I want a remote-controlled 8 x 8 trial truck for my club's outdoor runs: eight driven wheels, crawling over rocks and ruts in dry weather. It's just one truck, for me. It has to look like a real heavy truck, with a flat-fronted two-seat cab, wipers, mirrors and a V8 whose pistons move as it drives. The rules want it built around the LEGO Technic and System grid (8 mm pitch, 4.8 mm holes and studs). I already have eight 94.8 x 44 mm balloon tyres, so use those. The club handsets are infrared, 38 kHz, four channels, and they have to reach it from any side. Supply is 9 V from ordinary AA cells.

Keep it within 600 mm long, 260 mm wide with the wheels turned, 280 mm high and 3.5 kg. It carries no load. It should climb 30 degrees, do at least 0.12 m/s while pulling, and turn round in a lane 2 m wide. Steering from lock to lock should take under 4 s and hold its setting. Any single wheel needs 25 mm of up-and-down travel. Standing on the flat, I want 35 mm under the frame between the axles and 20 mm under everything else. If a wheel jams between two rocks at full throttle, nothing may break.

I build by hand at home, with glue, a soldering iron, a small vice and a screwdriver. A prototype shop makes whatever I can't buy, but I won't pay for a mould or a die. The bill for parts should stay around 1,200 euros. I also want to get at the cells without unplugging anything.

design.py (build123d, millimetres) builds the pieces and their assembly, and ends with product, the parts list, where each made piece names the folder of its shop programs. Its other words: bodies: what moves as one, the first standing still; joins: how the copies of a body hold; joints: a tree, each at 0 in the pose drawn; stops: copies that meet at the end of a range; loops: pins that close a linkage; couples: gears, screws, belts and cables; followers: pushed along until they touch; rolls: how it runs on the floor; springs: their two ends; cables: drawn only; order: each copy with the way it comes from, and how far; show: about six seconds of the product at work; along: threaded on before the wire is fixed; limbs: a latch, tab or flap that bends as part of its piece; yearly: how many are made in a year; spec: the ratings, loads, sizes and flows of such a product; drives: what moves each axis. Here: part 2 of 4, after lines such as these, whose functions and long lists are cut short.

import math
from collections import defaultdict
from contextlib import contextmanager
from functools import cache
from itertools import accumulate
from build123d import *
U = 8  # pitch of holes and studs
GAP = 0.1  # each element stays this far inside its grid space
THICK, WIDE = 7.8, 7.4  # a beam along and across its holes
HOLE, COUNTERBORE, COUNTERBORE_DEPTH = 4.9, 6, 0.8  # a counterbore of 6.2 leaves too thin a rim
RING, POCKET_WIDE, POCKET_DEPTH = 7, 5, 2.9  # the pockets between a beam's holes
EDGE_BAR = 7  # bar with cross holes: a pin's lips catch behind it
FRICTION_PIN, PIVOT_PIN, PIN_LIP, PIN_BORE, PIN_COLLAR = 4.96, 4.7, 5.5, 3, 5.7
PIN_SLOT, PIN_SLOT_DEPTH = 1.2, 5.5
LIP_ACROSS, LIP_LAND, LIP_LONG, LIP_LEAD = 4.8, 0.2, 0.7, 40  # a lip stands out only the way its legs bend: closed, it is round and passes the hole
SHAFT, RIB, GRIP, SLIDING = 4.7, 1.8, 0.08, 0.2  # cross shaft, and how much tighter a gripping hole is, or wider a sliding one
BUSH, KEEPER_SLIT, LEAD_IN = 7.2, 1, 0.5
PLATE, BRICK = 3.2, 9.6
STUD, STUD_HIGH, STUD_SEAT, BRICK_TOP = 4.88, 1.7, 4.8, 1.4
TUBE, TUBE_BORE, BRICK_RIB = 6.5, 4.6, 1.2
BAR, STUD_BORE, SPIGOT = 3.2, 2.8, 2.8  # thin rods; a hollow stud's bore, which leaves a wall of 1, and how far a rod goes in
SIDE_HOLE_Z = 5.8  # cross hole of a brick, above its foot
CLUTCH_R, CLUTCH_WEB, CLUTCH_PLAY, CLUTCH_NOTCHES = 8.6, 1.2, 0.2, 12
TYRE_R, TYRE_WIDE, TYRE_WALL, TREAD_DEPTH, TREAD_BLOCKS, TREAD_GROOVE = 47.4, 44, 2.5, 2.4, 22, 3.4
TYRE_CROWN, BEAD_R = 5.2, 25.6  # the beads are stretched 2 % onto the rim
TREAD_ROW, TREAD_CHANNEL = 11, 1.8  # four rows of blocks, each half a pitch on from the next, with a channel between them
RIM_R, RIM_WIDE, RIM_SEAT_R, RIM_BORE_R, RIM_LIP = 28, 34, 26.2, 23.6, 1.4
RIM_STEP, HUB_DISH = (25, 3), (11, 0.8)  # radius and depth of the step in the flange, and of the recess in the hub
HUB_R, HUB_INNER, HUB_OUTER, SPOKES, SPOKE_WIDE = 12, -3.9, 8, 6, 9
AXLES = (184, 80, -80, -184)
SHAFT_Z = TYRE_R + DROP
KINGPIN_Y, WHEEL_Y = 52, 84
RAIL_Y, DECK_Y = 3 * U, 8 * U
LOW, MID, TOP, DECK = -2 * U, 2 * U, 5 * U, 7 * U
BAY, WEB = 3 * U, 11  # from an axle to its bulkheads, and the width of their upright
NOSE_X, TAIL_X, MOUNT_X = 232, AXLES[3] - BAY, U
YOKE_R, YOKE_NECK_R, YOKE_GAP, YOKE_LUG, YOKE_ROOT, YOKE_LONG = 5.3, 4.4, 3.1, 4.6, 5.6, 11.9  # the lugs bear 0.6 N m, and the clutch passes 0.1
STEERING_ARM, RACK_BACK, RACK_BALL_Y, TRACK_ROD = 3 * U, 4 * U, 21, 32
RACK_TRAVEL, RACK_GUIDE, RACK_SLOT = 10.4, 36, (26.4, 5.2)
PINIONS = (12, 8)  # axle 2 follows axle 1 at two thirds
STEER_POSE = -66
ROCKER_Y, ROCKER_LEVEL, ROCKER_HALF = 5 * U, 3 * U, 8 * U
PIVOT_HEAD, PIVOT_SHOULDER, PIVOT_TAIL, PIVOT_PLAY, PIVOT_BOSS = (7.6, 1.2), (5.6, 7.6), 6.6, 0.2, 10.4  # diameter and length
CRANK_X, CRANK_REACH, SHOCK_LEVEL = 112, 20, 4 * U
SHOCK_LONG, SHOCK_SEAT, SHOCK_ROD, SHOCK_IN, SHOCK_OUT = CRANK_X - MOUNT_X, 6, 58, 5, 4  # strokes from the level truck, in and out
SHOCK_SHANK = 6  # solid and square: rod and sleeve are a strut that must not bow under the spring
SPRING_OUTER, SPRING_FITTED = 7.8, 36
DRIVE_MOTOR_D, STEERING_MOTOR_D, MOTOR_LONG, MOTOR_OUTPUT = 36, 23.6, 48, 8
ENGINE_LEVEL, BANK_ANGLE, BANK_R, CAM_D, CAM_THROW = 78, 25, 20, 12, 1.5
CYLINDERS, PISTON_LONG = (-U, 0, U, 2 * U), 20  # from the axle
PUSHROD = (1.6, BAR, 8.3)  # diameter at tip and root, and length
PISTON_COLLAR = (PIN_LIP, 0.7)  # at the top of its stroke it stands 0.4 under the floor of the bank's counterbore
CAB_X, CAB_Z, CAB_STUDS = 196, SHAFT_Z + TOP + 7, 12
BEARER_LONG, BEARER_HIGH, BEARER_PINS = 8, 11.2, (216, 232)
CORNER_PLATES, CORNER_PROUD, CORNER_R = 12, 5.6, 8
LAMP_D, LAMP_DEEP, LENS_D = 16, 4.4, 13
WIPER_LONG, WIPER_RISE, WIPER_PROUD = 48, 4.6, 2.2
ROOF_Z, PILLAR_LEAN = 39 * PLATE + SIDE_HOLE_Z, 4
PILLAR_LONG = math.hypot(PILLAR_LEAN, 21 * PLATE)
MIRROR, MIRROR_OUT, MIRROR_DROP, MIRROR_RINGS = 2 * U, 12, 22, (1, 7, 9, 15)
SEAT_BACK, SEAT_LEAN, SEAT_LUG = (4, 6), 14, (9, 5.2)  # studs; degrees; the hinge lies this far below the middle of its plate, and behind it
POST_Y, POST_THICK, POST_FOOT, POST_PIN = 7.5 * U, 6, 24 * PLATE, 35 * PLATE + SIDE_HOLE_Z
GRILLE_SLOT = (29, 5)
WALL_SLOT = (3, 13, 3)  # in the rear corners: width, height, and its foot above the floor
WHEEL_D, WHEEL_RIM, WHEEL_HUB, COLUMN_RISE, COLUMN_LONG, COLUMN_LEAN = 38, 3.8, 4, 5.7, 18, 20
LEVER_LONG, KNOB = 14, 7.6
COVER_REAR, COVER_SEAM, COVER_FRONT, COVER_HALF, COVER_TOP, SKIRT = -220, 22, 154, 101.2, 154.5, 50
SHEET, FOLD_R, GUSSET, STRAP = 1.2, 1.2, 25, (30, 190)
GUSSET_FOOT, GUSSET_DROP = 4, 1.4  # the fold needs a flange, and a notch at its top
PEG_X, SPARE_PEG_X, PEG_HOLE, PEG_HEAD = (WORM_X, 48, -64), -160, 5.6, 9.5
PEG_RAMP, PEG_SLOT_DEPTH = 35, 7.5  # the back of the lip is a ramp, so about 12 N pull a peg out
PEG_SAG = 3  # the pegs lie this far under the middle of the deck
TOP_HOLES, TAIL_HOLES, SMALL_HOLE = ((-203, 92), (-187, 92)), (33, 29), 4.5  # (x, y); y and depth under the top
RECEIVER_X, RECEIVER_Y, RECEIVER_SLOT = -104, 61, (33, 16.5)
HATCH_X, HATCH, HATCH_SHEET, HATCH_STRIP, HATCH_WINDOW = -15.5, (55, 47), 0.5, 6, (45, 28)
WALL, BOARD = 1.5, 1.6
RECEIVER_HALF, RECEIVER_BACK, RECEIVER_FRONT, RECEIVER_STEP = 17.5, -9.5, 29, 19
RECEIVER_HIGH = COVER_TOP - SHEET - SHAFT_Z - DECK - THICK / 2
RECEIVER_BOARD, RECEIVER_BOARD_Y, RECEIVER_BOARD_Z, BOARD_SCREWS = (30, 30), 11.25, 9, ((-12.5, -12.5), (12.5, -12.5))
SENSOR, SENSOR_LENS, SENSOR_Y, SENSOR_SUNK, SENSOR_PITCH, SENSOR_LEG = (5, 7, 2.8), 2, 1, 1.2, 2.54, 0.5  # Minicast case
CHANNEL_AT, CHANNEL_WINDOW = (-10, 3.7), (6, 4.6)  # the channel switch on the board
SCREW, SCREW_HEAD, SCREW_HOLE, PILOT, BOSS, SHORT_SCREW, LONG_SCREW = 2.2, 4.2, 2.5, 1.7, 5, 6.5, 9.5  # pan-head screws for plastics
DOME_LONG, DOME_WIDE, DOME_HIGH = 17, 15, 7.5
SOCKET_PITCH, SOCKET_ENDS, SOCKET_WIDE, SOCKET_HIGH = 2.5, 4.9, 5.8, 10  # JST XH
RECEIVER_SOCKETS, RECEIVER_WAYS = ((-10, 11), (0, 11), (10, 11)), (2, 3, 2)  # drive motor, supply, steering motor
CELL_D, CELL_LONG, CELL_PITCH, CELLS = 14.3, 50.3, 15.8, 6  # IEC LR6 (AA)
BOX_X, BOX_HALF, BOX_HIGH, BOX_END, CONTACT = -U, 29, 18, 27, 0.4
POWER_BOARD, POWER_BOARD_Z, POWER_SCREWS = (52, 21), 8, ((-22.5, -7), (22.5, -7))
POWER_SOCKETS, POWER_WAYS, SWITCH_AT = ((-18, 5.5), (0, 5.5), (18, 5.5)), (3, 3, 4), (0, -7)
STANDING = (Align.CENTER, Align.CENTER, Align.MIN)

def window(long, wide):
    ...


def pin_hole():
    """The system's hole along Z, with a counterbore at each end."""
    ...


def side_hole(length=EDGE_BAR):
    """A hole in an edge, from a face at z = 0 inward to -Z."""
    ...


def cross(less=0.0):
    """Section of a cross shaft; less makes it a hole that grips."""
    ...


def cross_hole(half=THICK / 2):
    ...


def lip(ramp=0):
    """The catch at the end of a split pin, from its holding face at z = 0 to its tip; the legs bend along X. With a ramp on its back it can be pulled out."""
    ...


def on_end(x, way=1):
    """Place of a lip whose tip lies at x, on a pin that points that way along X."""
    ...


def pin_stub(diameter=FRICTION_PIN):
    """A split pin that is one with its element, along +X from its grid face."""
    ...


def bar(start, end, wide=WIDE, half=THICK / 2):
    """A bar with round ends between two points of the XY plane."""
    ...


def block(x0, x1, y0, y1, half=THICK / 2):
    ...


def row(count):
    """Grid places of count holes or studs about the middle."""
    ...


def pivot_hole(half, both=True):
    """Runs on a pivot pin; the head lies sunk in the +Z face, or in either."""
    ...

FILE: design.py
def make_bell_crank():
    """Pivot at the origin, rocker on the long arm, shock absorber on the upright one. Both arms have a pocket in each face, down to a web."""
    rocker, shock = (CRANK_REACH, ROCKER_LEVEL - MID), (0, SHOCK_LEVEL - MID)
    with BuildPart() as crank:
        add(bar((0, 0), shock, U))
        add(bar((0, 0), rocker, U + 0.4))
        with BuildSketch():
            with Locations((0, 0), shock):
                Circle(PIVOT_BOSS / 2)
        extrude(amount=THICK / 2, both=True)
        with Locations((0, 0), shock):
            add(pivot_hole(THICK / 2), mode=Mode.SUBTRACT)
        with Locations(rocker):
            add(pin_hole(), mode=Mode.SUBTRACT)
        for way in (1, -1):
            with BuildSketch(Plane.XY.offset(way * THICK / 2)):
                with Locations((0, shock[1] / 2)):
                    Rectangle(4, 5)
                with Locations((rocker[0] * 0.53, rocker[1] * 0.53)):
                    Rectangle(11, 4.2, rotation=math.degrees(math.atan2(rocker[1], rocker[0])))
            extrude(amount=-way * POCKET_DEPTH, mode=Mode.SUBTRACT)
    return crank.part


def shock_eye():
    with BuildPart() as eye:
        with BuildSketch():
            Circle(WIDE / 2)
        extrude(amount=THICK / 2, both=True)
    return eye.part


def make_shock_rod():
    with BuildPart() as rod:
        add(shock_eye())
        with BuildSketch(Plane.YZ):
            Circle(PIVOT_PIN / 2)
        extrude(amount=SHOCK_ROD - U + GAP)
        with Locations((SHOCK_ROD - U + GAP, 0)):
            add(pin_stub(PIVOT_PIN))
        with Locations(Plane.YZ.offset(SHOCK_SEAT - 1.5)):
            Cylinder(THICK / 2 - GAP, 3)
        add(pin_hole(), mode=Mode.SUBTRACT)
    return rod.part


SHOCK_MOUTH, SHOCK_NECK = SHOCK_LONG - SHOCK_SEAT - SPRING_FITTED, SHOCK_LONG - SHOCK_ROD + LIP_LONG + SHOCK_OUT


def make_shock_sleeve():
    """Its eye is the origin. The neck at the far end guides the rod and seats the spring; the rod's lip snaps through it into a window, whose ends limit the stroke."""
    floor = SHOCK_LONG - SHOCK_ROD - SHOCK_IN
    with BuildPart() as sleeve:
        add(shock_eye())
        with BuildSketch(Plane.YZ):
            Rectangle(SHOCK_SHANK, SHOCK_SHANK)
        extrude(amount=floor - 1)
        add(block(floor - 2, SHOCK_NECK + 2, -U / 2 - GAP, U / 2 + GAP, 3.2))
        with Locations(Plane.YZ.offset((SHOCK_NECK + SHOCK_MOUTH) / 2)):
            Cylinder(THICK / 2, SHOCK_MOUTH - SHOCK_NECK)
        with BuildSketch():
            Polygon((SHOCK_NECK - 1, 0), (SHOCK_NECK - 1, HOLE / 2), (SHOCK_MOUTH - 0.3, HOLE / 2), (SHOCK_MOUTH, PIN_LIP / 2 + GAP / 2),
                    (SHOCK_MOUTH, 0), align=None)
        revolve(axis=Axis.X, mode=Mode.SUBTRACT)
        with Locations(((floor + SHOCK_NECK) / 2, 0)):
            add(window(SHOCK_NECK - floor, PIN_LIP + 0.3), mode=Mode.SUBTRACT)
        add(pin_hole(), mode=Mode.SUBTRACT)
    return sleeve.part


def make_spring(wire):
    with BuildPart() as spring:
        with BuildSketch():
            Circle(SPRING_OUTER / 2)
            Circle(SPRING_OUTER / 2 - wire, mode=Mode.SUBTRACT)
        extrude(amount=SPRING_FITTED)
    return spring.part


# ---------------------------------------------------------------- wheels
TYRE_SECTION = [(RIM_R + 0.2, 16.8), (33, 21.2), (37, TYRE_WIDE / 2), (42.4, 19.4), (45.4, 13), (TYRE_R, 0)]  # radius, half width


def tyre_body(side, top, bead):
    """The tyre's outside, or what lies that far under its side and its top, closed at the bead (radius, half width)."""
    inward = [(0.6 * side, side), (0.4 * side, side), (0, side), (0.7 * top, 0.6 * top), (top, 0.3 * top), (top, 0)]
    half = [(r + dr * (1 if r < 37 else -1), w - dw) for (r, w), (dr, dw) in zip(TYRE_SECTION, inward)]
    with BuildPart() as body:
        with BuildSketch(Plane.XZ):
            with BuildLine():
                mirrored = [(r, -w) for r, w in half]
                for points in (half, mirrored):
                    ThreePointArc(*points[:3])
                    ThreePointArc(*points[2:5])
                ThreePointArc(half[4], half[5], mirrored[4])
                Polyline(half[0], *bead, *[(r, -w) for r, w in bead[::-1]], mirrored[0])
            make_face()
        revolve(axis=Axis.Z)
    return body.part


def make_tyre():
    """Balloon tyre with four staggered rows of blocks."""
    seat, shoulder = RIM_WIDE / 2 - RIM_LIP, 39
    with BuildPart() as grooves:
        for number in range(4):
            with BuildSketch(Plane.XY.offset((number - 2) * TREAD_ROW)):
                with PolarLocations(shoulder + 5, TREAD_BLOCKS, number * 180 / TREAD_BLOCKS):
                    Rectangle(10, TREAD_GROOVE)
            extrude(amount=TREAD_ROW)
        with Locations(*[(0, 0, number * TREAD_ROW) for number in (-1, 0, 1)]):
            Cylinder(shoulder + 10, TREAD_CHANNEL)
        add(tyre_body(TREAD_DEPTH, TREAD_DEPTH, [(RIM_R - 1, seat - 1)]), mode=Mode.SUBTRACT)
    with BuildPart() as tyre:
        add(tyre_body(0, 0, [(RIM_R + 0.2, seat), (BEAD_R, seat)]))
        add(tyre_body(TYRE_WALL, TYRE_CROWN, [(BEAD_R - 1, seat - TYRE_WALL)]), mode=Mode.SUBTRACT)
        add(grooves.part, mode=Mode.SUBTRACT)
    return tyre.part


def make_rim():
    """+Z is the outside."""
    edge, seat, web = RIM_WIDE / 2, RIM_WIDE / 2 - RIM_LIP, 2
    step = [(RIM_BORE_R + 0.3, edge - RIM_STEP[1]), (RIM_STEP[0] - GAP, edge - RIM_STEP[1]), (RIM_STEP[0], edge)]
    half = [*step, (RIM_R, edge), (RIM_R, seat), (RIM_SEAT_R, seat), (RIM_SEAT_R, seat - 4), (RIM_SEAT_R + 1, seat - 4), (RIM_SEAT_R + 1, seat - 5.2), (RIM_SEAT_R, seat - 5.2)]
    with BuildPart() as rim:
        with BuildSketch():
            with PolarLocations(HUB_R + 6, SPOKES):
                Rectangle(RIM_R, SPOKE_WIDE)
        extrude(amount=HUB_OUTER)
        with BuildSketch(Plane.XZ):
            Polygon((HUB_R - 1, 0), (RIM_BORE_R + 0.5, 0), (RIM_BORE_R + 0.5, 6), (HUB_R - 1, 3.4), align=None)
        revolve(axis=Axis.Z, mode=Mode.INTERSECT)
        with BuildSketch():
            with PolarLocations(HUB_R + 6.5, SPOKES):
                Rectangle(10, SPOKE_WIDE - 2 * web)
        extrude(amount=web, mode=Mode.SUBTRACT)
        with BuildSketch(Plane.XZ):
            Polygon((RIM_BORE_R, 0), *half, *[(r, -z) for r, z in half[::-1]], align=None)
            Polygon((0, HUB_INNER), (BUSH / 2, HUB_INNER), (BUSH / 2 + GAP, 0), (HUB_R, 0), (HUB_R - 0.2, HUB_OUTER), (HUB_DISH[0], HUB_OUTER),
                    (HUB_DISH[0] - 0.2, HUB_OUTER - HUB_DISH[1]), (0, HUB_OUTER - HUB_DISH[1]), align=None)
        revolve(axis=Axis.Z)
        with Locations((0, 0, HUB_OUTER / 2)), PolarLocations(U, SPOKES // 2):
            Cylinder(HOLE / 2, HUB_OUTER, mode=Mode.SUBTRACT)
        with Locations((0, 0, HUB_OUTER / 2 + 1)), PolarLocations(U, SPOKES // 2, 60):
            Cylinder(HOLE / 2, HUB_OUTER - 2, mode=Mode.SUBTRACT)
        add(cross_hole(HUB_OUTER), mode=Mode.SUBTRACT)
    return rim.part


# ---------------------------------------------------------------- motors and dummy engine
def make_motor_case(diameter):
    """Bought geared motor; its face is z = 0, with a pin hole to each side of the output."""
    with BuildPart() as case:
        with BuildSketch():
            RectangleRounded(diameter, diameter, diameter / 2 - 0.5 if diameter > 3 * U else U)
        extrude(amount=MOTOR_LONG)
        chamfer(case.faces().sort_by(Axis.Z)[-1].edges(), 2)
        Cylinder(MOTOR_OUTPUT / 2 + GAP, 2 * (U + 1), mode=Mode.SUBTRACT)
        with Locations((U, 0, THICK / 2), (-U, 0, THICK / 2)):
            add(pin_hole(), mode=Mode.SUBTRACT)
    return case.part


def make_motor_output():
    with BuildPart() as output:
        Cylinder(MOTOR_OUTPUT / 2, U + 1 - GAP, align=STANDING)
        extrude(cross(GRIP), amount=U, mode=Mode.SUBTRACT)
    return output.part


def make_cam():
    with BuildPart() as cam:
        with BuildSketch(Plane.XY.offset(-THICK / 2)):
            with Locations((CAM_THROW, 0)):
                Circle(CAM_D / 2)
        extrude(amount=THICK)
        add(cross_hole(), mode=Mode.SUBTRACT)
    return cam.part


def make_piston():
    """Along X. Its tapered pushrod rides on a cam at x = 0, so its weight lies in the bore and it slides back. The collar is too wide for the bore; the hollow end shows in the bank."""
    (tip, root, reach), (collar, thick) = PUSHROD, PISTON_COLLAR
    with BuildPart() as piston:
        with BuildSketch():
            Polygon((0, 0), (0, tip / 2), (reach, root / 2), (reach, collar / 2), (reach + thick, collar / 2), (reach + thick, PIVOT_PIN / 2),
                    (PISTON_LONG - 0.2, PIVOT_PIN / 2), (PISTON_LONG, PIVOT_PIN / 2 - 0.2),
                    (PISTON_LONG, STUD_BORE / 2), (PISTON_LONG - U / 2, STUD_BORE / 2), (PISTON_LONG - U / 2, 0), align=None)
        revolve(axis=Axis.X)
    return piston.part


# ---------------------------------------------------------------- bricks, plates and cab fittings
def make_brick(long, wide=1, plates=3, studs=True):
    """Studs along X and Y, height in plates: a shell with tubes inside, or with ribs if it is one stud wide. Wall bricks, over one course high, have hollow studs."""
    high = plates * PLATE
    with BuildPart() as brick:
        Box(long * U - 2 * GAP, wide * U - 2 * GAP, high, align=STANDING)
        with BuildSketch():
            Rectangle((long - 1) * U + STUD_SEAT, (wide - 1) * U + STUD_SEAT)
            if wide > 1:
                with GridLocations(U, U, long - 1, wide - 1):
                    Circle(TUBE / 2, mode=Mode.SUBTRACT)
                    Circle(TUBE_BORE / 2)
        extrude(amount=high - BRICK_TOP, mode=Mode.SUBTRACT)
        if wide == 1 and long > 1:
            root, thick = BRICK_RIB if plates > 1 else U - STUD_SEAT, U - STUD_SEAT  # a rib is thin at the walls, and swells to meet the studs
            half = [(root / 2, -STUD_SEAT / 2 - GAP), (thick / 2, -BRICK_RIB / 2), (thick / 2, BRICK_RIB / 2), (root / 2, STUD_SEAT / 2 + GAP)]
            with BuildSketch():
                with GridLocations(U, U, long - 1, 1):
                    Polygon(*half, *[(-x, y) for x, y in half[::-1]], align=None)
            extrude(amount=high - BRICK_TOP)
        if studs:
            with Locations((0, 0, high + (STUD_HIGH - GAP) / 2)), GridLocations(U, U, long, wide):
                Cylinder(STUD / 2, STUD_HIGH + GAP)
                if plates > 3 and wide == 1:
                    Cylinder(STUD_BORE / 2, STUD_HIGH + 2 * BRICK_TOP, mode=Mode.SUBTRACT)
    return brick.part


def make_slot_brick():
    """Wall brick 1 x 2 x 5 with a recess low in its -X end."""
    with BuildPart() as brick:
        add(make_brick(2, 1, 15))
        with Locations((-U + GAP, 0, WALL_SLOT[2] + WALL_SLOT[1] / 2)):
            Box(2 * WALL + 1, *WALL_SLOT[:2], mode=Mode.SUBTRACT)
    return brick.part


def make_hole_brick(holes, long=2):
    """A short brick with one or two holes along Y."""
    with BuildPart() as brick:
        add(make_brick(long))
        with BuildSketch(Plane.XY.offset(STUD_HIGH + 0.4)):
            Rectangle(RING if holes == 1 else 2 * U - 2, U - 2)
        extrude(amount=BRICK - STUD_HIGH - 1)
        with Locations(*[Plane((x, 0, SIDE_HOLE_Z), z_dir=(0, 1, 0)) for x in row(holes)]):
            add(pin_hole(), mode=Mode.SUBTRACT)
    return brick.part


def make_grille_brick():
    with BuildPart() as brick:
        add(make_brick(2))
        with Locations(*[(0, -U / 2, (k + 0.5) * BRICK / 5) for k in range(5)]):
            Box(2 * U, 1, 1, mode=Mode.SUBTRACT)
    return brick.part


def make_vent_brick():
    """Brick 1 x 4 with one long slot right through it: a plate, two end posts and a studded bar."""
    long, high = GRILLE_SLOT
    with BuildPart() as brick:
        add(make_brick(4, 1, 1, False))
        with Locations((0, 0, PLATE)):
            Box(4 * U - 2 * GAP, U - 2 * GAP, BRICK - PLATE, align=STANDING)
            Box(long, U, high, align=STANDING, mode=Mode.SUBTRACT)
        with Locations((0, 0, BRICK)), GridLocations(U, U, 4, 1):
            Cylinder(STUD / 2, STUD_HIGH, align=STANDING)
    return brick.part


def make_stud_brick():
    """Brick 1 x 4 with studs on its -Y face too."""
    with BuildPart() as brick:
        add(make_brick(4))
        with Locations(*[Plane((x, -U / 2 - STUD_HIGH / 2 + 0.2, BRICK - U / 2), z_dir=(0, 1, 0)) for x in row(4)]):
            Cylinder(STUD / 2, STUD_HIGH + 0.4)
    return brick.part


def make_handle_plate():
    with BuildPart() as plate:
        add(make_brick(2, 1, 1))
        with Locations((0, -U / 2 - PLATE / 2 + 0.2, 1)):
            Box(2 * U - 2 * GAP, PLATE + 0.4, 2)
    return plate.part


def make_indicator_plate():
    with BuildPart() as plate:
        add(make_brick(2, 1, 1))
        with BuildSketch():
            with Locations((0, -U / 2 - 0.8)):
                Circle(2.6)
            with Locations((0, U / 2)):
                Rectangle(U, 2 * U - 1, mode=Mode.SUBTRACT)
        extrude(amount=PLATE - 0.4)
    return plate.part


def make_corner_block():
    """Rounded bolster at a front corner: two studs wide, -Y forward, +X outward."""
    high, front = CORNER_PLATES * PLATE, -U / 2 - CORNER_PROUD
    with BuildPart() as corner:
        with BuildSketch() as outline:
            with Locations((0, (front + U / 2 - GAP) / 2)):
                Rectangle(2 * U - 2 * GAP, U / 2 - GAP - front)
            fillet(outline.vertices().group_by(Axis.Y)[0].sort_by(Axis.X)[-1], CORNER_R)
        extrude(amount=high)
        with BuildSketch():
            with GridLocations(U, U, 2, 1):
                Rectangle(STUD_SEAT, STUD_SEAT)
            with Locations((-2.2, -U + 1.9)):
                Rectangle(U, 3.6)
        extrude(amount=high - BRICK_TOP, mode=Mode.SUBTRACT)
        with Locations((0, 0, high + STUD_HIGH / 2)), GridLocations(U, U, 2, 1):
            Cylinder(STUD / 2, STUD_HIGH)
        with Locations(*[Plane((-U / 2, front - 0.3, high / 2 + z * 0.95), z_dir=(0, 1, 0)) for z in row(5)]):
            Cylinder(STUD / 2, STUD_HIGH + 0.4)
    return corner.part


def make_corner(side):
    return make_corner_block() if side > 0 else mirror(make_corner_block(), Plane.YZ)


def make_bumper_wedge(side):
    """Wedge plate 3 x 12, from the middle of the truck out along X."""
    rows, long = (12, 8, 1), CAB_STUDS * U - GAP
    with BuildPart() as wedge:
        with BuildSketch():
            Polygon((GAP, -GAP), (GAP, GAP - 3 * U), (U, GAP - 3 * U), (long, -U - 1), (long, -GAP), align=None)
        extrude(amount=PLATE)
        grid = [((k + 0.5) * U, -(r + 0.5) * U) for r, count in enumerate(rows) for k in range(count)]
        with Locations(*[(x, y, PLATE + STUD_HIGH / 2) for x, y in grid]):
            Cylinder(STUD / 2, STUD_HIGH)
        with Locations(*[(x, y, (PLATE - BRICK_TOP) / 2) for x, y in grid if y > -U or x < 7 * U]):
            Box(STUD_SEAT, STUD_SEAT, PLATE - BRICK_TOP, mode=Mode.SUBTRACT)
    return wedge.part if side > 0 else mirror(wedge.part, Plane.YZ)


def make_cab_bearer():
    """Two studs wide with one row of studs in the middle; pinned to a rail through either long wall."""
    long, level = BEARER_LONG * U - 2 * GAP, BEARER_HIGH - (CAB_Z - SHAFT_Z - TOP)
    with BuildPart() as bearer:
        with BuildSketch():
            Rectangle(long, 2 * U - 2 * GAP)
        extrude(amount=BEARER_HIGH)
        with BuildSketch():
            Rectangle(long - 2 * WALL, 2 * (U - EDGE_BAR) + STUD_SEAT - 0.4)
            for way in (1, -1):
                with Locations((0, way * (U - WALL - 1.2))):
                    Rectangle(long - 2 * WALL, 2.4)
            with Locations(*[(x, 0) for x in bearer_holes()]):
                Rectangle(RING + 0.6, 2 * U, mode=Mode.SUBTRACT)
        extrude(amount=BEARER_HIGH - WALL, mode=Mode.SUBTRACT)
        with BuildSketch():
            with Locations(*[(x, 0) for x in bearer_holes()]):
                Rectangle(RING + 1.6, 2 * (U - EDGE_BAR - GAP) + 0.1)
        extrude(amount=BEARER_HIGH - WALL, mode=Mode.SUBTRACT)
        with Locations(*[Plane((x, way * (U - GAP), level), z_dir=(0, way, 0)) for x in bearer_holes() for way in (1, -1)]):
            add(side_hole(), mode=Mode.SUBTRACT)
        with Locations((0, 0, BEARER_HIGH + STUD_HIGH / 2)), GridLocations(U, U, BEARER_LONG, 1):
            Cylinder(STUD / 2, STUD_HIGH)
    return bearer.part


def bearer_holes():
    return [x - CAB_X - U - BEARER_LONG * U / 2 for x in BEARER_PINS]


def make_lamp_bowl():
    """Its back lies on z = 0, its stalk fits a pin hole."""
    with BuildPart() as bowl:
        with BuildSketch(Plane.XZ):
            Polygon((1.2, -6), (FRICTION_PIN / 2, -6), (FRICTION_PIN / 2, 0), (LAMP_D / 2 - 1.5, 0), (LAMP_D / 2, 1.5), (LAMP_D / 2, LAMP_DEEP), ((LENS_D - GRIP) / 2, LAMP_DEEP),
                    ((LENS_D - GRIP) / 2, LAMP_DEEP - 1.6), (LENS_D / 2 - 0.8, LAMP_DEEP - 1.6), (1.4, 1.1), align=None)
        revolve(axis=Axis.Z)
    return bowl.part


def make_lamp_lens():
    with BuildPart() as lens:
        with BuildSketch(Plane.XZ):
            with BuildLine():
                Polyline((0, 3), (0, 0.8), (LENS_D / 2 - 1.5, 0), (LENS_D / 2, 0), (LENS_D / 2, 1.8))
                TangentArc((0, 3), (LENS_D / 2, 1.8), tangent=(1, 0))
            make_face()
        revolve(axis=Axis.Z)
    return lens.part


def make_wiper():
    """A rod along X on a stalk that points to -Y."""
    with BuildPart() as wiper:
        with Locations(Plane((WIPER_LONG / 2 - BAR / 2, WIPER_PROUD, 0), z_dir=(1, 0, 0))):
            Cylinder(BAR / 2, WIPER_LONG + BAR / 2)
        with BuildSketch():
            Polygon((0, -5), (FRICTION_PIN / 2, -5), (FRICTION_PIN / 2, 0.3), (1.5, 0.6), (1.5, WIPER_PROUD), (0, WIPER_PROUD), align=None)
        revolve(axis=Axis.Y)
        with Locations((0, -5, 0)):
            Box(PIN_SLOT, 9, U, mode=Mode.SUBTRACT)
    return wiper.part


def make_pillar():
    """From its foot along +X: a pin hole below and a cross hole on top, along Y, and a row of holes that face forward."""
    with BuildPart() as pillar:
        with BuildSketch(Plane.XZ):
            with Locations((PILLAR_LONG / 2, 0)):
                SlotCenterToCenter(PILLAR_LONG, WIDE)
        extrude(amount=THICK / 2, both=True)
        with Locations(*[(PILLAR_LONG / 2 + x, 0) for x in row(7)]):
            add(pin_hole(), mode=Mode.SUBTRACT)
        with Locations(Plane.XZ):
            add(pin_hole(), mode=Mode.SUBTRACT)
        with Locations(Plane.XZ.shift_origin((PILLAR_LONG, 0, 0))):
            add(cross_hole(), mode=Mode.SUBTRACT)
    return pillar.part


def make_mirror_arm():
    """A sleeve along +X for the roof's cross shaft, and a rod that hangs to -Y."""
    with BuildPart() as arm:
        with Locations(Plane((U, 0, 0), z_dir=(1, 0, 0))):
            Cylinder(BUSH / 2, 2 * U - 2 * GAP)
        with Locations(Plane((MIRROR_OUT, -MIRROR_DROP / 2, 0), z_dir=(0, 1, 0))):
            Cylinder(BAR / 2, MIRROR_DROP)
        with Locations(Plane((MIRROR_OUT, -6.5, 0), z_dir=(0, 1, 0))):
            Cylinder(2.1, 8)
        with Locations(*[Plane((x, 0, 0), z_dir=(1, 0, 0)) for x in MIRROR_RINGS]):
            Cylinder(THICK / 2 + GAP, 1)
        extrude(Plane.YZ * cross(GRIP), amount=2 * U, mode=Mode.SUBTRACT)
    return arm.part


def make_mirror():
    """A tile with a rim and a socket on its back; the socket's axis is Y."""
    with BuildPart() as glass:
        with BuildSketch(Plane.XY.offset(-BAR - 0.6)):
            Rectangle(MIRROR - 2 * GAP, MIRROR - 2 * GAP)
        extrude(amount=2.8)
        with BuildSketch(Plane.XY.offset(-BAR + 0.6)):
            Rectangle(MIRROR - 2 * WALL, MIRROR - 2 * WALL)
        extrude(amount=2, mode=Mode.SUBTRACT)
        with BuildSketch(Plane.XZ.offset(-MIRROR / 2 + GAP)):
            Circle(2.7)
            with Locations((0, -1.5)):
                Rectangle(5.4, 3)
        extrude(amount=U + 1)
        with Locations(Plane((0, MIRROR / 4, 0), z_dir=(0, 1, 0))):
            Cylinder((BAR - GRIP) / 2, U, mode=Mode.SUBTRACT)
    return glass.part


def make_seat_back():
    """A smooth plate with studs along both ends and one side; Y is up the back."""
    wide, high = map(row, SEAT_BACK)
    with BuildPart() as back:
        add(make_brick(*SEAT_BACK, 1, False))
        with Locations(*[(x, y, PLATE) for x in wide for y in high if x == wide[0] or y in (high[0], high[-1])]):
            Cylinder(STUD / 2, STUD_HIGH, align=STANDING)
    return back.part


def make_seat_hinge():
    """Plate 2 x 2 with a lug under its +X half, which turns stiffly on a friction pin."""
    down, behind = SEAT_LUG
    with BuildPart() as hinge:
        Box(2 * U - 2 * GAP, 2 * U - 2 * GAP, PLATE, align=STANDING)
        with Locations((0, 0, PLATE)), GridLocations(U, U, 2, 2):
            Cylinder(STUD / 2, STUD_HIGH, align=STANDING)
        with BuildSketch(Plane.YZ.offset(GAP)):
            with Locations((-down, -behind)):
                Circle(WIDE / 2)
            Polygon((-down - WIDE / 2, -behind), (WIDE / 2 - down, -behind), (WIDE / 2, 0), (GAP - U, 0), align=None)
        extrude(amount=THICK)
        with Locations(Plane((U / 2, -down, -behind), z_dir=(1, 0, 0))):
            add(pin_hole(), mode=Mode.SUBTRACT)
    return hinge.part


def make_rear_post():
    """An upright beside the rear window, along +X from the cab's floor. Its two pins tie the roof to the wall."""
    with BuildPart() as post:
        add(bar((POST_FOOT, 0), (ROOF_Z, 0), half=POST_THICK / 2))
        with Locations(*[Plane((x, 0, POST_THICK / 2 + GAP), x_dir=(0, 0, 1), z_dir=(0, 1, 0)) for x in (ROOF_Z, POST_PIN)]):
            add(pin_stub())
    return post.part


def make_column():
    """Its foot grips a stud and rises along +Y; then it leans to +X, and ends in a spigot for the wheel."""
    with BuildPart() as column:
        with BuildSketch(Plane.XZ):
            Circle(BUSH / 2)
        extrude(amount=-COLUMN_RISE - 1)
        with Locations(Pos(0, COLUMN_RISE) * Rot(0, 0, -COLUMN_LEAN) * Rot(-90, 0, 0)):
            Cylinder(STUD_SEAT / 2, COLUMN_LONG - WHEEL_HUB - GAP, align=STANDING)
            Cylinder(BAR / 2, COLUMN_LONG, align=STANDING)
        with BuildSketch(Plane.XZ):
            Circle(STUD_SEAT / 2)
        extrude(amount=-STUD_HIGH - GAP, mode=Mode.SUBTRACT)
    return column.part


def make_steering_wheel():
    with BuildPart() as wheel:
        Torus((WHEEL_D - WHEEL_RIM) / 2, WHEEL_RIM / 2)
        with PolarLocations(WHEEL_D / 4 - 0.5, 3, 60):
            Box(WHEEL_D / 2 - 3, 4, 2)
        with Locations((0, 0, -1)):
            Cone(3.4, 4.2, 2)
        with Locations((0, 0, 1)):
            Cone(4.2, 4, 2)
        with Locations((0, 0, 1 - WHEEL_HUB)):
            Cone(3, 3.4, 2)
            Cylinder((BAR - GRIP) / 2, 6, mode=Mode.SUBTRACT)
    return wheel.part


def make_gear_lever():
    with BuildPart() as lever:
        Cylinder(BAR / 2, LEVER_LONG - 2 * SPIGOT, rotation=(0, 90, 0))
        Cylinder((STUD_BORE + GRIP) / 2, LEVER_LONG, rotation=(0, 90, 0))
    return lever.part


def make_knob():
    """A cut jewel on the gear lever."""
    with BuildPart() as knob:
        with BuildSketch(Plane.XZ):
            Polygon((0, 0), (STUD_BORE / 2, 0), (STUD_BORE / 2, -SPIGOT), (2.5, -SPIGOT), (KNOB / 2, 0), (KNOB / 2, 0.8), (2.2, 2.2), (0, 2.2), align=None)
        revolve(axis=Axis.Z)
    return knob.part


# ---------------------------------------------------------------- cover
def make_peg():
    """A pin along -X with a bush for a head; the head bears on x = 0."""
    catch = COVER_HALF - DECK_Y - 4.5 * U + GAP + EDGE_BAR + 0.5
    tip = catch + LIP_LONG
    with BuildPart() as peg:
        with BuildSketch():
            Polygon((-catch, 0), (-catch, PIVOT_PIN / 2), (1 - catch, FRICTION_PIN / 2), (0, FRICTION_PIN / 2), (0, BUSH / 2), (1.4, BUSH / 2), (1.4, 2.9), (PEG_HEAD - 1.6, 2.9),
                    (PEG_HEAD - 1.6, BUSH / 2), (PEG_HEAD, BUSH / 2), (PEG_HEAD, 0), align=None)
        revolve(axis=Axis.X)
        with Locations(on_end(-tip, -1)):
            add(lip(PEG_RAMP))
        with BuildSketch():
            Polygon((-tip, 0), (PEG_HEAD, 0), (PEG_HEAD, 1.9), (1, 1.75), (1, PIN_BORE / 2 - 0.1), (-tip, PIN_BORE / 2), align=None)
        revolve(axis=Axis.X, mode=Mode.SUBTRACT)
        with Locations((-tip, 0)):
            Box(2 * PEG_SLOT_DEPTH, PIN_SLOT, U, mode=Mode.SUBTRACT)
    return peg.part


FOLD = FOLD_R + SHEET  # what a fold takes from each outside size
CORNER_GAP = 0.5
GUSSET_OUTLINE = [(FOLD, FOLD + SHEET), (GUSSET_FOOT, FOLD + SHEET), (GUSSET_FOOT, GUSSET_DROP), (GUSSET, GUSSET_DROP), (GUSSET_FOOT, SKIRT), (FOLD, SKIRT)]  # in from the side, down from the top


def folded(x0, x1):
    """A channel from x0 to x1 with its top face at z = 0."""
    with BuildSketch(Plane.YZ.offset(x0)) as section:
        with Locations((0, -SKIRT)):
            RectangleRounded(2 * COVER_HALF, 2 * SKIRT, FOLD)
            RectangleRounded(2 * (COVER_HALF - SHEET), 2 * (SKIRT - SHEET), FOLD_R, mode=Mode.SUBTRACT)
        with Locations((0, -2 * SKIRT)):
            Rectangle(4 * COVER_HALF, 2 * SKIRT, mode=Mode.SUBTRACT)
    with BuildPart() as channel:
        extrude(section.sketch, amount=x1 - x0)
    return channel.part


PEG_DROP = COVER_TOP - SHAFT_Z - DECK + PEG_SAG
HATCH_TOP = SKIRT - HATCH[1]
WINDOW_DROP = HATCH_TOP + HATCH_STRIP + 3 + HATCH_WINDOW[1] / 2

def make_rear_cover():
    with BuildPart() as cover:
        add(folded(COVER_REAR + FOLD, COVER_SEAM))
        with BuildSketch(Plane.XZ):
            with Locations((COVER_REAR + SKIRT, -SKIRT)):
                RectangleRounded(2 * SKIRT, 2 * SKIRT, FOLD)
                RectangleRounded(2 * (SKIRT - SHEET), 2 * (SKIRT - SHEET), FOLD_R, mode=Mode.SUBTRACT)
            with Locations((COVER_REAR, 0)):
                Rectangle(2 * FOLD, 2 * SKIRT, mode=Mode.INTERSECT)
        extrude(amount=COVER_HALF - FOLD, both=True)
        with BuildSketch(Plane.YZ.offset(COVER_REAR)):
            with Locations((0, -(SKIRT + FOLD + SHEET) / 2)):
                Rectangle(2 * COVER_HALF, SKIRT - FOLD - SHEET)
        extrude(amount=SHEET)
        with Locations(*[(COVER_REAR + FOLD, side * (COVER_HALF - SHEET / 2), -(SKIRT + FOLD + SHEET) / 2) for side in (1, -1)]):
            Box(2 * (FOLD_R - CORNER_GAP), SHEET, SKIRT - FOLD - SHEET)
        with BuildSketch():
            with Locations(*[(x, side * y) for x, y in TOP_HOLES for side in (1, -1)]):
                Circle(SMALL_HOLE / 2)
            with Locations((RECEIVER_X, RECEIVER_Y), (RECEIVER_X, -RECEIVER_Y)):
                Rectangle(*RECEIVER_SLOT)
        extrude(amount=-SHEET, mode=Mode.SUBTRACT)
        with BuildSketch(Plane.XZ):
            with Locations((PEG_X[2], -PEG_DROP), (SPARE_PEG_X, -PEG_DROP)):
                Circle(PEG_HOLE / 2)
            with Locations((HATCH_X, -WINDOW_DROP)):
                Rectangle(*HATCH_WINDOW)
        extrude(amount=COVER_HALF, both=True, mode=Mode.SUBTRACT)
        with Locations(*[Plane((COVER_REAR, side * TAIL_HOLES[0], -TAIL_HOLES[1]), z_dir=(1, 0, 0)) for side in (1, -1)]):
            Cylinder(SMALL_HOLE / 2, 2 * FOLD, mode=Mode.SUBTRACT)
    return cover.part


def make_front_cover():
    """Each skirt ends in a gusset that is folded inward."""
    top = FOLD + SHEET
    with BuildPart() as cover:
        add(folded(COVER_SEAM, COVER_FRONT - FOLD))
        with BuildSketch():
            with Locations((COVER_FRONT - FOLD / 2, 0)):
                Rectangle(FOLD, 2 * (COVER_HALF - FOLD - SHEET))
        extrude(amount=-SHEET)
        for side in (1, -1):
            with BuildSketch(Plane.XY.offset(-top)):
                with Locations((COVER_FRONT - FOLD, side * (COVER_HALF - FOLD))):
                    Circle(FOLD)
                    Circle(FOLD_R, mode=Mode.SUBTRACT)
                with Locations((COVER_FRONT, side * COVER_HALF)):
                    Rectangle(2 * FOLD, 2 * FOLD, mode=Mode.INTERSECT)
            extrude(amount=top - SKIRT)
            with BuildSketch(Plane.YZ.offset(COVER_FRONT - SHEET)):
                Polygon(*[(side * (COVER_HALF - wide), -drop) for wide, drop in GUSSET_OUTLINE][::side], align=None)
            extrude(amount=SHEET)
        with BuildSketch(Plane.XZ):
            with Locations(*[(x, -PEG_DROP) for x in PEG_X[:2]]):
                Circle(PEG_HOLE / 2)
        extrude(amount=COVER_HALF, both=True, mode=Mode.SUBTRACT)
    return cover.part


def make_flat(size, thick):
    """Seam strap and hatches."""
    with BuildPart() as sheet:
        Box(*size, thick, align=STANDING)
    return sheet.part


# ---------------------------------------------------------------- receivers and battery box
RECEIVER_MID, RECEIVER_DEEP = (RECEIVER_FRONT + RECEIVER_BACK) / 2, RECEIVER_FRONT - RECEIVER_BACK
RECEIVER_FEET = [(x, RECEIVER_Y - 10 * U) for x in (-2 * U, 2 * U)]
RECEIVER_SCREWS = [(x, RECEIVER_BOARD_Y + y) for x, y in BOARD_SCREWS]
RECEIVER_RESTS = [(x, RECEIVER_BOARD_Y + RECEIVER_SOCKETS[0][1] - 4.7) for x in (-4, 4)]
LIP_HIGH, LIP_PLAY, SCREW_SEAT = 2.8, 0.4, RECEIVER_BOARD_Z - 2
CELLS_HALF = CELLS * CELL_PITCH / 2
POWER_BOARD_Y = -CELLS_HALF - WALL - (BOX_END - 3 * WALL) / 2
BOX_FEET = [(x, y) for x in (-5 * U, 5 * U) for y in (-5 * U, 5 * U)]
LID_SCREWS, LID_TAB, FOOT_THICK = [(-BOX_HALF - 2.6, 0), (BOX_HALF + 2.6, 0)], (3 * U, 4), 5
CONTACT_HIGH = 11
CONTACT_TOP = WALL + CELL_D / 2 + CONTACT_HIGH / 2


def make_screw(length):
    with BuildPart() as screw:
        with BuildSketch(Plane.XZ):
            Polygon((0, -length), (0.2, -length), (SCREW / 2, 0.8 * SCREW - length), (SCREW / 2, 0), (SCREW_HEAD / 2, 0), (SCREW_HEAD / 2, 1.1), (1.4, 1.8), (0, 1.8), align=None)
        revolve(axis=Axis.Z)
    return screw.part


def boss(diameter, high, foot=0):
    """A round post along Z."""
    with BuildPart() as part:
        with BuildSketch(Plane.XY.offset(foot)):
            Circle(diameter / 2)
        extrude(amount=high - foot)
    return part.part


def pilot(deep):
    """The hole for a screw, from z = 0 down."""
    with BuildPart() as hole:
        Cylinder(PILOT / 2, deep, align=(Align.CENTER, Align.CENTER, Align.MAX))
    return hole.part


def make_receiver_base():
    inside = (2 * (RECEIVER_HALF - WALL) - LIP_PLAY, RECEIVER_DEEP - 2 * WALL - LIP_PLAY)
    with BuildPart() as base:
        with BuildSketch():
            with Locations((0, RECEIVER_MID)):
                Rectangle(2 * RECEIVER_HALF, RECEIVER_DEEP)
            with Locations((0, RECEIVER_FEET[0][1] + 2)):
                Rectangle(5 * U + 1, 2 * U)
        extrude(amount=WALL)
        with BuildSketch(Plane.XY.offset(WALL)):
            with Locations((0, RECEIVER_MID)):
                Rectangle(*inside)
                Rectangle(inside[0] - 2.4, inside[1] - 2.4, mode=Mode.SUBTRACT)
        extrude(amount=LIP_HIGH)
        with Locations(*RECEIVER_FEET):
            add(boss(U, THICK, 1))
            with Locations((0, 0, THICK / 2)):
                add(pin_hole(), mode=Mode.SUBTRACT)
        with Locations(*RECEIVER_SCREWS):
            add(boss(SCREW_HEAD + 2.5, RECEIVER_BOARD_Z, 1))
            add(boss(SCREW_HEAD + 0.4, SCREW_SEAT), mode=Mode.SUBTRACT)
            Cylinder(SCREW_HOLE / 2, 2 * RECEIVER_BOARD_Z, mode=Mode.SUBTRACT)
        with Locations(*RECEIVER_RESTS):
            add(boss(BAR, RECEIVER_BOARD_Z, 1))
    return base.part


def make_receiver_top():
    """A step with the sockets, and a tower that carries the dome between four studs."""
    with BuildPart() as top:
        for less, mode in ((0, Mode.ADD), (WALL, Mode.SUBTRACT)):
            for front, high in ((RECEIVER_FRONT, RECEIVER_STEP), (-RECEIVER_BACK, RECEIVER_HIGH)):
                with BuildSketch(Plane.XY.offset(WALL)):
                    with Locations((0, (front + RECEIVER_BACK) / 2)):
                        Rectangle(2 * (RECEIVER_HALF - less), front - RECEIVER_BACK - 2 * less)
                extrude(amount=high - WALL - less, mode=mode)
        board_top = RECEIVER_BOARD_Z + BOARD
        with BuildSketch(Plane.XY.offset(RECEIVER_HIGH - 1)):  # bosses for the screws
            with Locations(*RECEIVER_SCREWS):
                Circle(BOSS / 2)
            with Locations(*[(math.copysign(RECEIVER_HALF - 3, x), y) for x, y in RECEIVER_SCREWS]):
                Rectangle(4, BOSS - 1)
        extrude(amount=board_top - RECEIVER_HIGH + 1)
        with Locations(*[Plane((x, y, board_top), z_dir=(0, 0, -1)) for x, y in RECEIVER_SCREWS]):
            add(pilot(LONG_SCREW - 2.5), mode=Mode.SUBTRACT)
        with BuildSketch(Plane.XY.offset(RECEIVER_STEP - 1)):  # ribs hold the board down when a plug is pulled
            with Locations(*RECEIVER_RESTS):
                Rectangle(4, 1.4)
        extrude(amount=board_top + GAP - RECEIVER_STEP + 1)
        with Locations((0, 0, RECEIVER_HIGH)):
            Box(DOME_LONG - 2 * WALL, DOME_WIDE - 2 * WALL, 4 * WALL, mode=Mode.SUBTRACT)
        with Locations((0, 0, RECEIVER_HIGH + STUD_HIGH / 2)), GridLocations(3 * U, U, 2, 2):
            Cylinder(STUD / 2, STUD_HIGH)
        with Locations((0, RECEIVER_BOARD_Y + RECEIVER_SOCKETS[0][1], RECEIVER_STEP)):
            Box(2 * RECEIVER_SOCKETS[2][0] + socket_long(RECEIVER_WAYS[2]) + 1, SOCKET_WIDE + 1, 4 * WALL, mode=Mode.SUBTRACT)
        with Locations((CHANNEL_AT[0], RECEIVER_BOARD_Y + CHANNEL_AT[1], RECEIVER_STEP)):
            Box(*CHANNEL_WINDOW, 4 * WALL, mode=Mode.SUBTRACT)
    return top.part


def vault(less, below):
    """The dome's outside, or what lies that far under it, carried on below z = 0."""
    half = DOME_LONG / 2 - less
    with BuildPart() as shape:
        with BuildSketch(Plane.XZ):
            with BuildLine():
                ThreePointArc((half, 0), (0, DOME_HIGH - less * 0.7), (-half, 0))
                Polyline((-half, 0), *([(-half - 0.1, -below), (half + 0.1, -below)] if below else []), (half, 0))
            make_face()
        extrude(amount=DOME_WIDE, both=True)
        with BuildSketch(Plane.XY.offset(-below)):
            Rectangle(2 * DOME_LONG, DOME_WIDE - 2 * less)
        extrude(amount=DOME_HIGH + below + 1, mode=Mode.INTERSECT)
    return shape.part


def make_dome():
    """Dark window for the infrared sensor; its skirt is cemented into the tower."""
    with BuildPart() as dome:
        with BuildSketch():
            Rectangle(DOME_LONG - 2 * WALL - 2 * GAP, DOME_WIDE - 2 * WALL - 2 * GAP)
        extrude(amount=-WALL - 0.5)
        add(vault(0, 0))
        add(vault(WALL + 1.2, WALL + 0.5), mode=Mode.SUBTRACT)
    return dome.part


def make_board(size, screws):
    with BuildPart() as board:
        with BuildSketch():
            Rectangle(*size)
            with Locations(*screws):
                Circle(SCREW_HOLE / 2, mode=Mode.SUBTRACT)
        extrude(amount=BOARD)
    return board.part


def socket_long(ways):
    return (ways - 1) * SOCKET_PITCH + SOCKET_ENDS


def make_socket(ways):  # keyed header with its plug
    with BuildPart() as socket:
        Box(socket_long(ways), SOCKET_WIDE, SOCKET_HIGH, align=STANDING)
        with Locations((0, -SOCKET_WIDE / 2, SOCKET_HIGH)):
            Box(socket_long(ways) - 4, 1.6, SOCKET_HIGH, mode=Mode.SUBTRACT)
    return socket.part


def make_sensor():
    """Bought infrared sensor, standing on the board at z = 0. Its legs are formed so that the lens looks straight up, and sees the driver on any side."""
    wide, long, thick = SENSOR
    level, back = RECEIVER_HIGH - SENSOR_SUNK - RECEIVER_BOARD_Z - BOARD + thick / 2, long / 2 - 0.6 - SENSOR_Y
    knee, half = back + 1.2, SENSOR_LEG / 2
    with BuildPart() as sensor:
        with Locations((0, back - long / 2, level)):
            Box(wide, long, thick)
            with Locations((0, -0.6, thick / 2)):
                Sphere(SENSOR_LENS)
        for x in (-SENSOR_PITCH, 0, SENSOR_PITCH):
            with BuildSketch(Plane.YZ.offset(x)):
                Polygon((half, 0), (half, 5), (knee + half, level - 5), (knee + half, level + half), (back - 1, level + half), (back - 1, level - half), (knee - half, level - half),
                        (knee - half, level - 5), (-half, 5), (-half, 0), align=None)
            extrude(amount=half, both=True)
    return sensor.part


def make_battery_tray():
    """Six cells side by side, and a room for the switch board at the -Y end."""
    near, far = -CELLS_HALF - BOX_END + WALL, CELLS_HALF + WALL
    with BuildPart() as tray:
        with BuildSketch():
            with Locations((0, (near + far) / 2)):
                Rectangle(2 * BOX_HALF, far - near)
        extrude(amount=BOX_HIGH)
        with Locations(*LID_SCREWS):
            add(boss(BUSH, BOX_HIGH))
            with Locations((0, 0, BOX_HIGH)):
                add(pilot(SHORT_SCREW), mode=Mode.SUBTRACT)
        with BuildSketch():
            with Locations(*[(x * 0.85, y) for x, y in BOX_FEET]):
                Rectangle(2.5 * U - 0.6, U + 2)
        extrude(amount=FOOT_THICK)
        with BuildSketch(Plane.XY.offset(BOX_HIGH)):
            Rectangle(2 * (BOX_HALF - WALL), 2 * CELLS_HALF)
            with Locations((0, POWER_BOARD_Y)):
                Rectangle(2 * (BOX_HALF - WALL), BOX_END - 3 * WALL)
        extrude(amount=WALL - BOX_HIGH, mode=Mode.SUBTRACT)
        with BuildSketch(Plane.XY.offset(BOX_HIGH)):
            with Locations((SWITCH_AT[0], near)):
                Rectangle(2 * U, 3 * WALL)  # the switch looks out toward the right hatch
        extrude(amount=POWER_BOARD_Z - BOX_HIGH, mode=Mode.SUBTRACT)
        with BuildSketch(Plane.XY.offset(BOX_HIGH)):
            with Locations((BOX_HALF - WALL - 1.6, -CELLS_HALF - WALL / 2)):
                Rectangle(3, 3 * WALL)  # the battery's wires pass under the lid
        extrude(amount=CONTACT_TOP - GAP - BOX_HIGH, mode=Mode.SUBTRACT)
        with BuildSketch(Plane.XY.offset(WALL)):
            with GridLocations(0, CELL_PITCH, 1, CELLS - 1):
                Rectangle(CELL_LONG - 14, 1)
        extrude(amount=CELL_D / 2 + 1)
        with Locations(*BOX_FEET):
            add(boss(U, THICK, 1))
            with Locations((0, 0, THICK / 2)):
                add(pin_hole(), mode=Mode.SUBTRACT)
        with Locations(*[(x, POWER_BOARD_Y + y) for x, y in POWER_SCREWS]):
            add(boss(BOSS, POWER_BOARD_Z, 1))
            with Locations((0, 0, POWER_BOARD_Z)):
                add(pilot(SHORT_SCREW - 0.5), mode=Mode.SUBTRACT)
        with Locations(*[(x, POWER_BOARD_Y + POWER_SOCKETS[0][1]) for x in (-10, 10)]):
            add(boss(BAR, POWER_BOARD_Z, 1))
    return tray.part


def make_battery_lid():
    """Lies on z = 0 over the cells alone, under two screws. A finger lifts it by its tab, with every plug and wire in place."""
    with BuildPart() as lid:
        with BuildSketch():
            Rectangle(2 * BOX_HALF, 2 * (CELLS_HALF + WALL))
            SlotCenterToCenter(2 * LID_SCREWS[-1][0], U)
            with Locations((0, CELLS_HALF + WALL)):
                RectangleRounded(LID_TAB[0], 2 * LID_TAB[1], 3)
            with Locations(*LID_SCREWS):
                Circle(SCREW_HOLE / 2, mode=Mode.SUBTRACT)
        extrude(amount=WALL)
        with BuildSketch():  # two ribs keep the cells down
            with GridLocations(4 * U, 0, 2, 1):
                Rectangle(1.2, 2 * CELLS_HALF - 2 * LIP_PLAY)
        extrude(amount=WALL + CELL_D + 0.3 - BOX_HIGH)
    return lid.part


def make_cell():
    with BuildPart() as cell:
        with BuildSketch(Plane.XZ):
            Polygon((0, 0), (6.75, 0), (CELL_D / 2, 0.5), (CELL_D / 2, 48.6), (6.75, 49.1), (2.55, 49.1), (2.55, CELL_LONG), (0, CELL_LONG), align=None)
        revolve(axis=Axis.Z)
    return cell.part


CONTACT_ROOM = 2 * (BOX_HALF - WALL)
BUTTON = 1.2


def make_contact(poles):
    """Bought cell contact against a wall at z = 0: a button for plus, and for minus a conical spring, 8 long when free."""
    places = [(k - (len(poles) - 1) / 2) * CELL_PITCH for k in range(len(poles))]
    with BuildPart() as contact:
        Box(len(poles) * CELL_PITCH - 4, CONTACT_HIGH, CONTACT, align=STANDING)
        for x, pole in zip(places, poles):
            with Locations((x, 0, 0)):
                if pole == "+":
                    Cone(2.6, 2, BUTTON, align=STANDING)
                else:
                    reach = CONTACT_ROOM - CELL_LONG - BUTTON + 0.3
                    Cone(4.4, 2.6, reach, align=STANDING)
                    with Locations((0, 0, CONTACT)):
                        Cone(3.6, 2, reach - CONTACT, align=STANDING, mode=Mode.SUBTRACT)
    return contact.part


# ---------------------------------------------------------------- building instructions
X, Y, Z = Vector(1, 0, 0), Vector(0, 1, 0), Vector(0, 0, 1)
SIDES = {1: "left", -1: "right"}
ALONG = Location(Plane((0, 0, 0), x_dir=Y, z_dir=X))  # a piece's Z points forward, its Y up
ACROSS = Location(Plane((0, 0, 0), x_dir=X, z_dir=Y))  # a piece's Z points to the left
ENDWISE = Rot(0, -90, 0)  # lays a pin or shaft along Z
places, bodies, joins, joints, stops, loops, couples, followers, springs = defaultdict(list), {"frame": []}, [], [], [], [], [], [], []
steps = [[]]


def put(piece, place, way=Z, body="frame", press=(), snap=(), travel=12):
    """Adds a copy that comes from that way (or along a list of moves), joins it, and returns its name."""
    places[piece].append(place)
    name = f"{piece}-{len(places[piece])}"
    bodies.setdefault(body, []).append(name)
    joins.extend([[name, other, "press"] for other in press] + [[name, other, "snap"] for other in snap])
    steps[-1].append({"put": [name], **approach(way, travel)})
    return name


def approach(way, travel):
    return {"path": [list(move) for move in way]} if isinstance(way, list) else {"from": list(way), "travel": travel}


@contextmanager
def aside(name, way, travel=12):
    """What is put inside the block is built aside, and goes in as one."""
    steps.append([])
    yield
    inner = steps.pop()
    steps[-1] += [{"group": name, "steps": inner}, {"put": ["@" + name], **approach(way, travel)}]


def at(x, y, level):
    return Pos(x, y, SHAFT_Z + level)


def point(place):
    return list(place.position)


def heading(place, axis=Z):
    return (place * Pos(axis)).position - place.position


def joint(name, on, place, axis, kind="hinge", **more):
    joints.append({"name": name, "type": kind, "on": on, "moves": name, "at": point(place), "axis": list(axis), **more})
    return name


def mesh(follows, drive, ratio, *between):
    couples.append({"follows": follows, "drive": drive, "ratio": ratio, "between": list(between)})


def meshed(phase, teeth, mate_teeth, toward=90):
    """The angle at which a mate, lying toward that angle, has its teeth in this gear's gaps."""
    return toward + 180 + 180 / mate_teeth + (toward - phase) * teeth / mate_teeth


def pin(place, way, into, piece="Pin", body="frame"):
    """A pin whose short end goes into a piece; its other end points that way."""
    return put(piece, Location(Plane(place.position, z_dir=way)) * ENDWISE, way, body, snap=[into])


def span(a, b, normal):
    """Place of a link between two points."""
    return Location(Plane((a.position + b.position) / 2, x_dir=b.position - a.position, z_dir=normal))


# Backbone: bulkheads and racks between four rails a side
STATIONS = {AXLES[0] + BAY: "Engine bulkhead", AXLES[0] - BAY: "Engine bulkhead", AXLES[1] + BAY: "Tall bulkhead", AXLES[1] - BAY: "Low bulkhead",
            MOUNT_X: "Motor mount", -MOUNT_X: "Motor mount", AXLES[2] + BAY: "Low bulkhead", AXLES[2] - BAY: "Tall bulkhead", AXLES[3] + BAY: "Tall bulkhead"}
LEVELS = (LOW, MID, TOP, DECK)
rails, bulkheads, racks, rack_shift = {}, {}, [], [math.radians(STEER_POSE) * teeth / 2 for teeth in PINIONS]
STEER_LOCK = math.degrees(RACK_TRAVEL / (PINIONS[0] / 2))


def on_rail(x, level):
    return level <= MID or STATIONS[x] != "Low bulkhead"


def lay_rail(side, level, end, way):
    far = -TAIL_X if end < 0 or level == DECK else NOSE_X
    held = [name for x, name in bulkheads.items() if x * end > 0 and on_rail(x, level)]
    rails[side, level, end] = put(f"Rail {(far - MOUNT_X) // U + 1}", at(end * (far + MOUNT_X) / 2, side * RAIL_Y, level) * ACROSS, way, snap=held, travel=30)


def splice(side):
    """A panel and two beams tie the front and the rear rails together."""
    outside, way = side * (RAIL_Y + U / 2), Y * side
    pins = [pin(at(end * 4 * U, outside, level), way, rails[side, level, end], piece) for level, piece in ((LOW, "Long pin"), (MID, "Pin")) for end in (1, -1)]
    put("Side panel", at(0, side * (RAIL_Y + U), 0) * Location(Plane((0, 0, 0), x_dir=X, z_dir=way)), way, press=pins[:2], snap=pins[2:], travel=20)
    put("Beam 11", at(0, side * (RAIL_Y + 2 * U), LOW) * ACROSS, way, snap=pins[:2])
    pins = [pin(at(end * x, outside, TOP), way, rails[side, TOP, end]) for end in (1, -1) for x in (2 * U, 4 * U)]
    put("Beam 9", at(0, side * (RAIL_Y + U), TOP) * ACROSS, way, snap=pins)


for end in (1, -1):
    lay_rail(1, LOW, end, Y)
facing_axle = lambda x: Rot(0, 0, 180 if x - BAY in AXLES else 0) * ALONG  # a bulkhead turns its cup to its axle
for x in STATIONS:
    bulkheads[x] = put(STATIONS[x], at(x, 0, 0) * facing_axle(x), -Y, snap=[rails[1, LOW, 1 if x > 0 else -1]])
for k, (x, teeth, shift) in enumerate(zip(AXLES, PINIONS, rack_shift), 1):
    place = at(x - RACK_BACK, shift, 0)
    racks.append(put(f"Rack {k}", place * ALONG, -Y, joint(f"rack {k}", "frame", place, Y, "slide"), travel=30))
for side in SIDES:
    for level in LEVELS:
        for end in (1, -1):
            if (side, level, end) not in rails:
                lay_rail(side, level, end, Y * side)

# Between the wheels of a pair, three short beams on an upright close the side of the backbone
for end, holes in ((1, 5), (-1, 8)):
    for side in SIDES:
        x, inside, out = end * (AXLES[1] + BAY), side * (RAIL_Y - U / 2), Y * side
        pins = [pin(at(x + end * 2 * U, inside, level), -out, rails[side, level, end]) for level in (LOW, MID)]
        post = put("Beam 5", at(x + end * 2 * U, side * (RAIL_Y - U), 0) * ACROSS * Rot(0, 0, 90), [-out * 8.4, Z * 90], snap=pins)
        for level in row(3):
            dowel = pin(at(x + end * 2 * U, inside, level), out, post)
            put(f"Beam {holes}", at(x + end * (holes - 1) * U / 2, side * RAIL_Y, level) * ACROSS, out, snap=[dowel])


def shaft(length, centre, way, body, holding=(), travel=None):
    return put(f"Shaft {length}", centre * ENDWISE, way, body, press=holding, travel=travel or length * U + U)


def spun(x, level, phase):
    """Place on a lengthwise shaft."""
    return at(x, 0, level) * ALONG * Rot(0, 0, phase)


# Half-axles
def knuckle_angle(side, shift):
    """Steering angle at which the track rod reaches the rack's ball."""
    dx, dy = RACK_BACK, side * (KINGPIN_Y - RACK_BALL_Y) - shift
    apart = math.hypot(dx, dy)
    return math.degrees(math.atan2(dy, dx) - side * math.acos((STEERING_ARM ** 2 + apart ** 2 - TRACK_ROD ** 2) / (2 * STEERING_ARM * apart)))


MITRE_TEETH = {1: 12, -1: 20}  # two sizes nest at one apex, so both wheels run the same way
SHAFT_START, OUTER_SHAFT_START = 6.4, YOKE_ROOT
WHEEL_PHASES = {(1, -1): 7.5, (2, -1): 7.5, (3, -1): 7.5, (4, -1): 7.5}
LEVEL_GROUND = {f"swing {word} {number}": 0 for word in SIDES.values() for number in range(1, len(AXLES) + 1)}
joint("drive", "frame", at(0, 0, 0), X, after=LEVEL_GROUND)
arms, hubs, housings, stubs, wheels = {}, {}, {}, {}, []


def clutch(place, body):
    """A ring and its hub."""
    return put("Clutch ring", place, Z, body), put("Clutch hub", place * Pos(0, 0, (CLUTCH_WEB + GAP) / 2), heading(place), body)
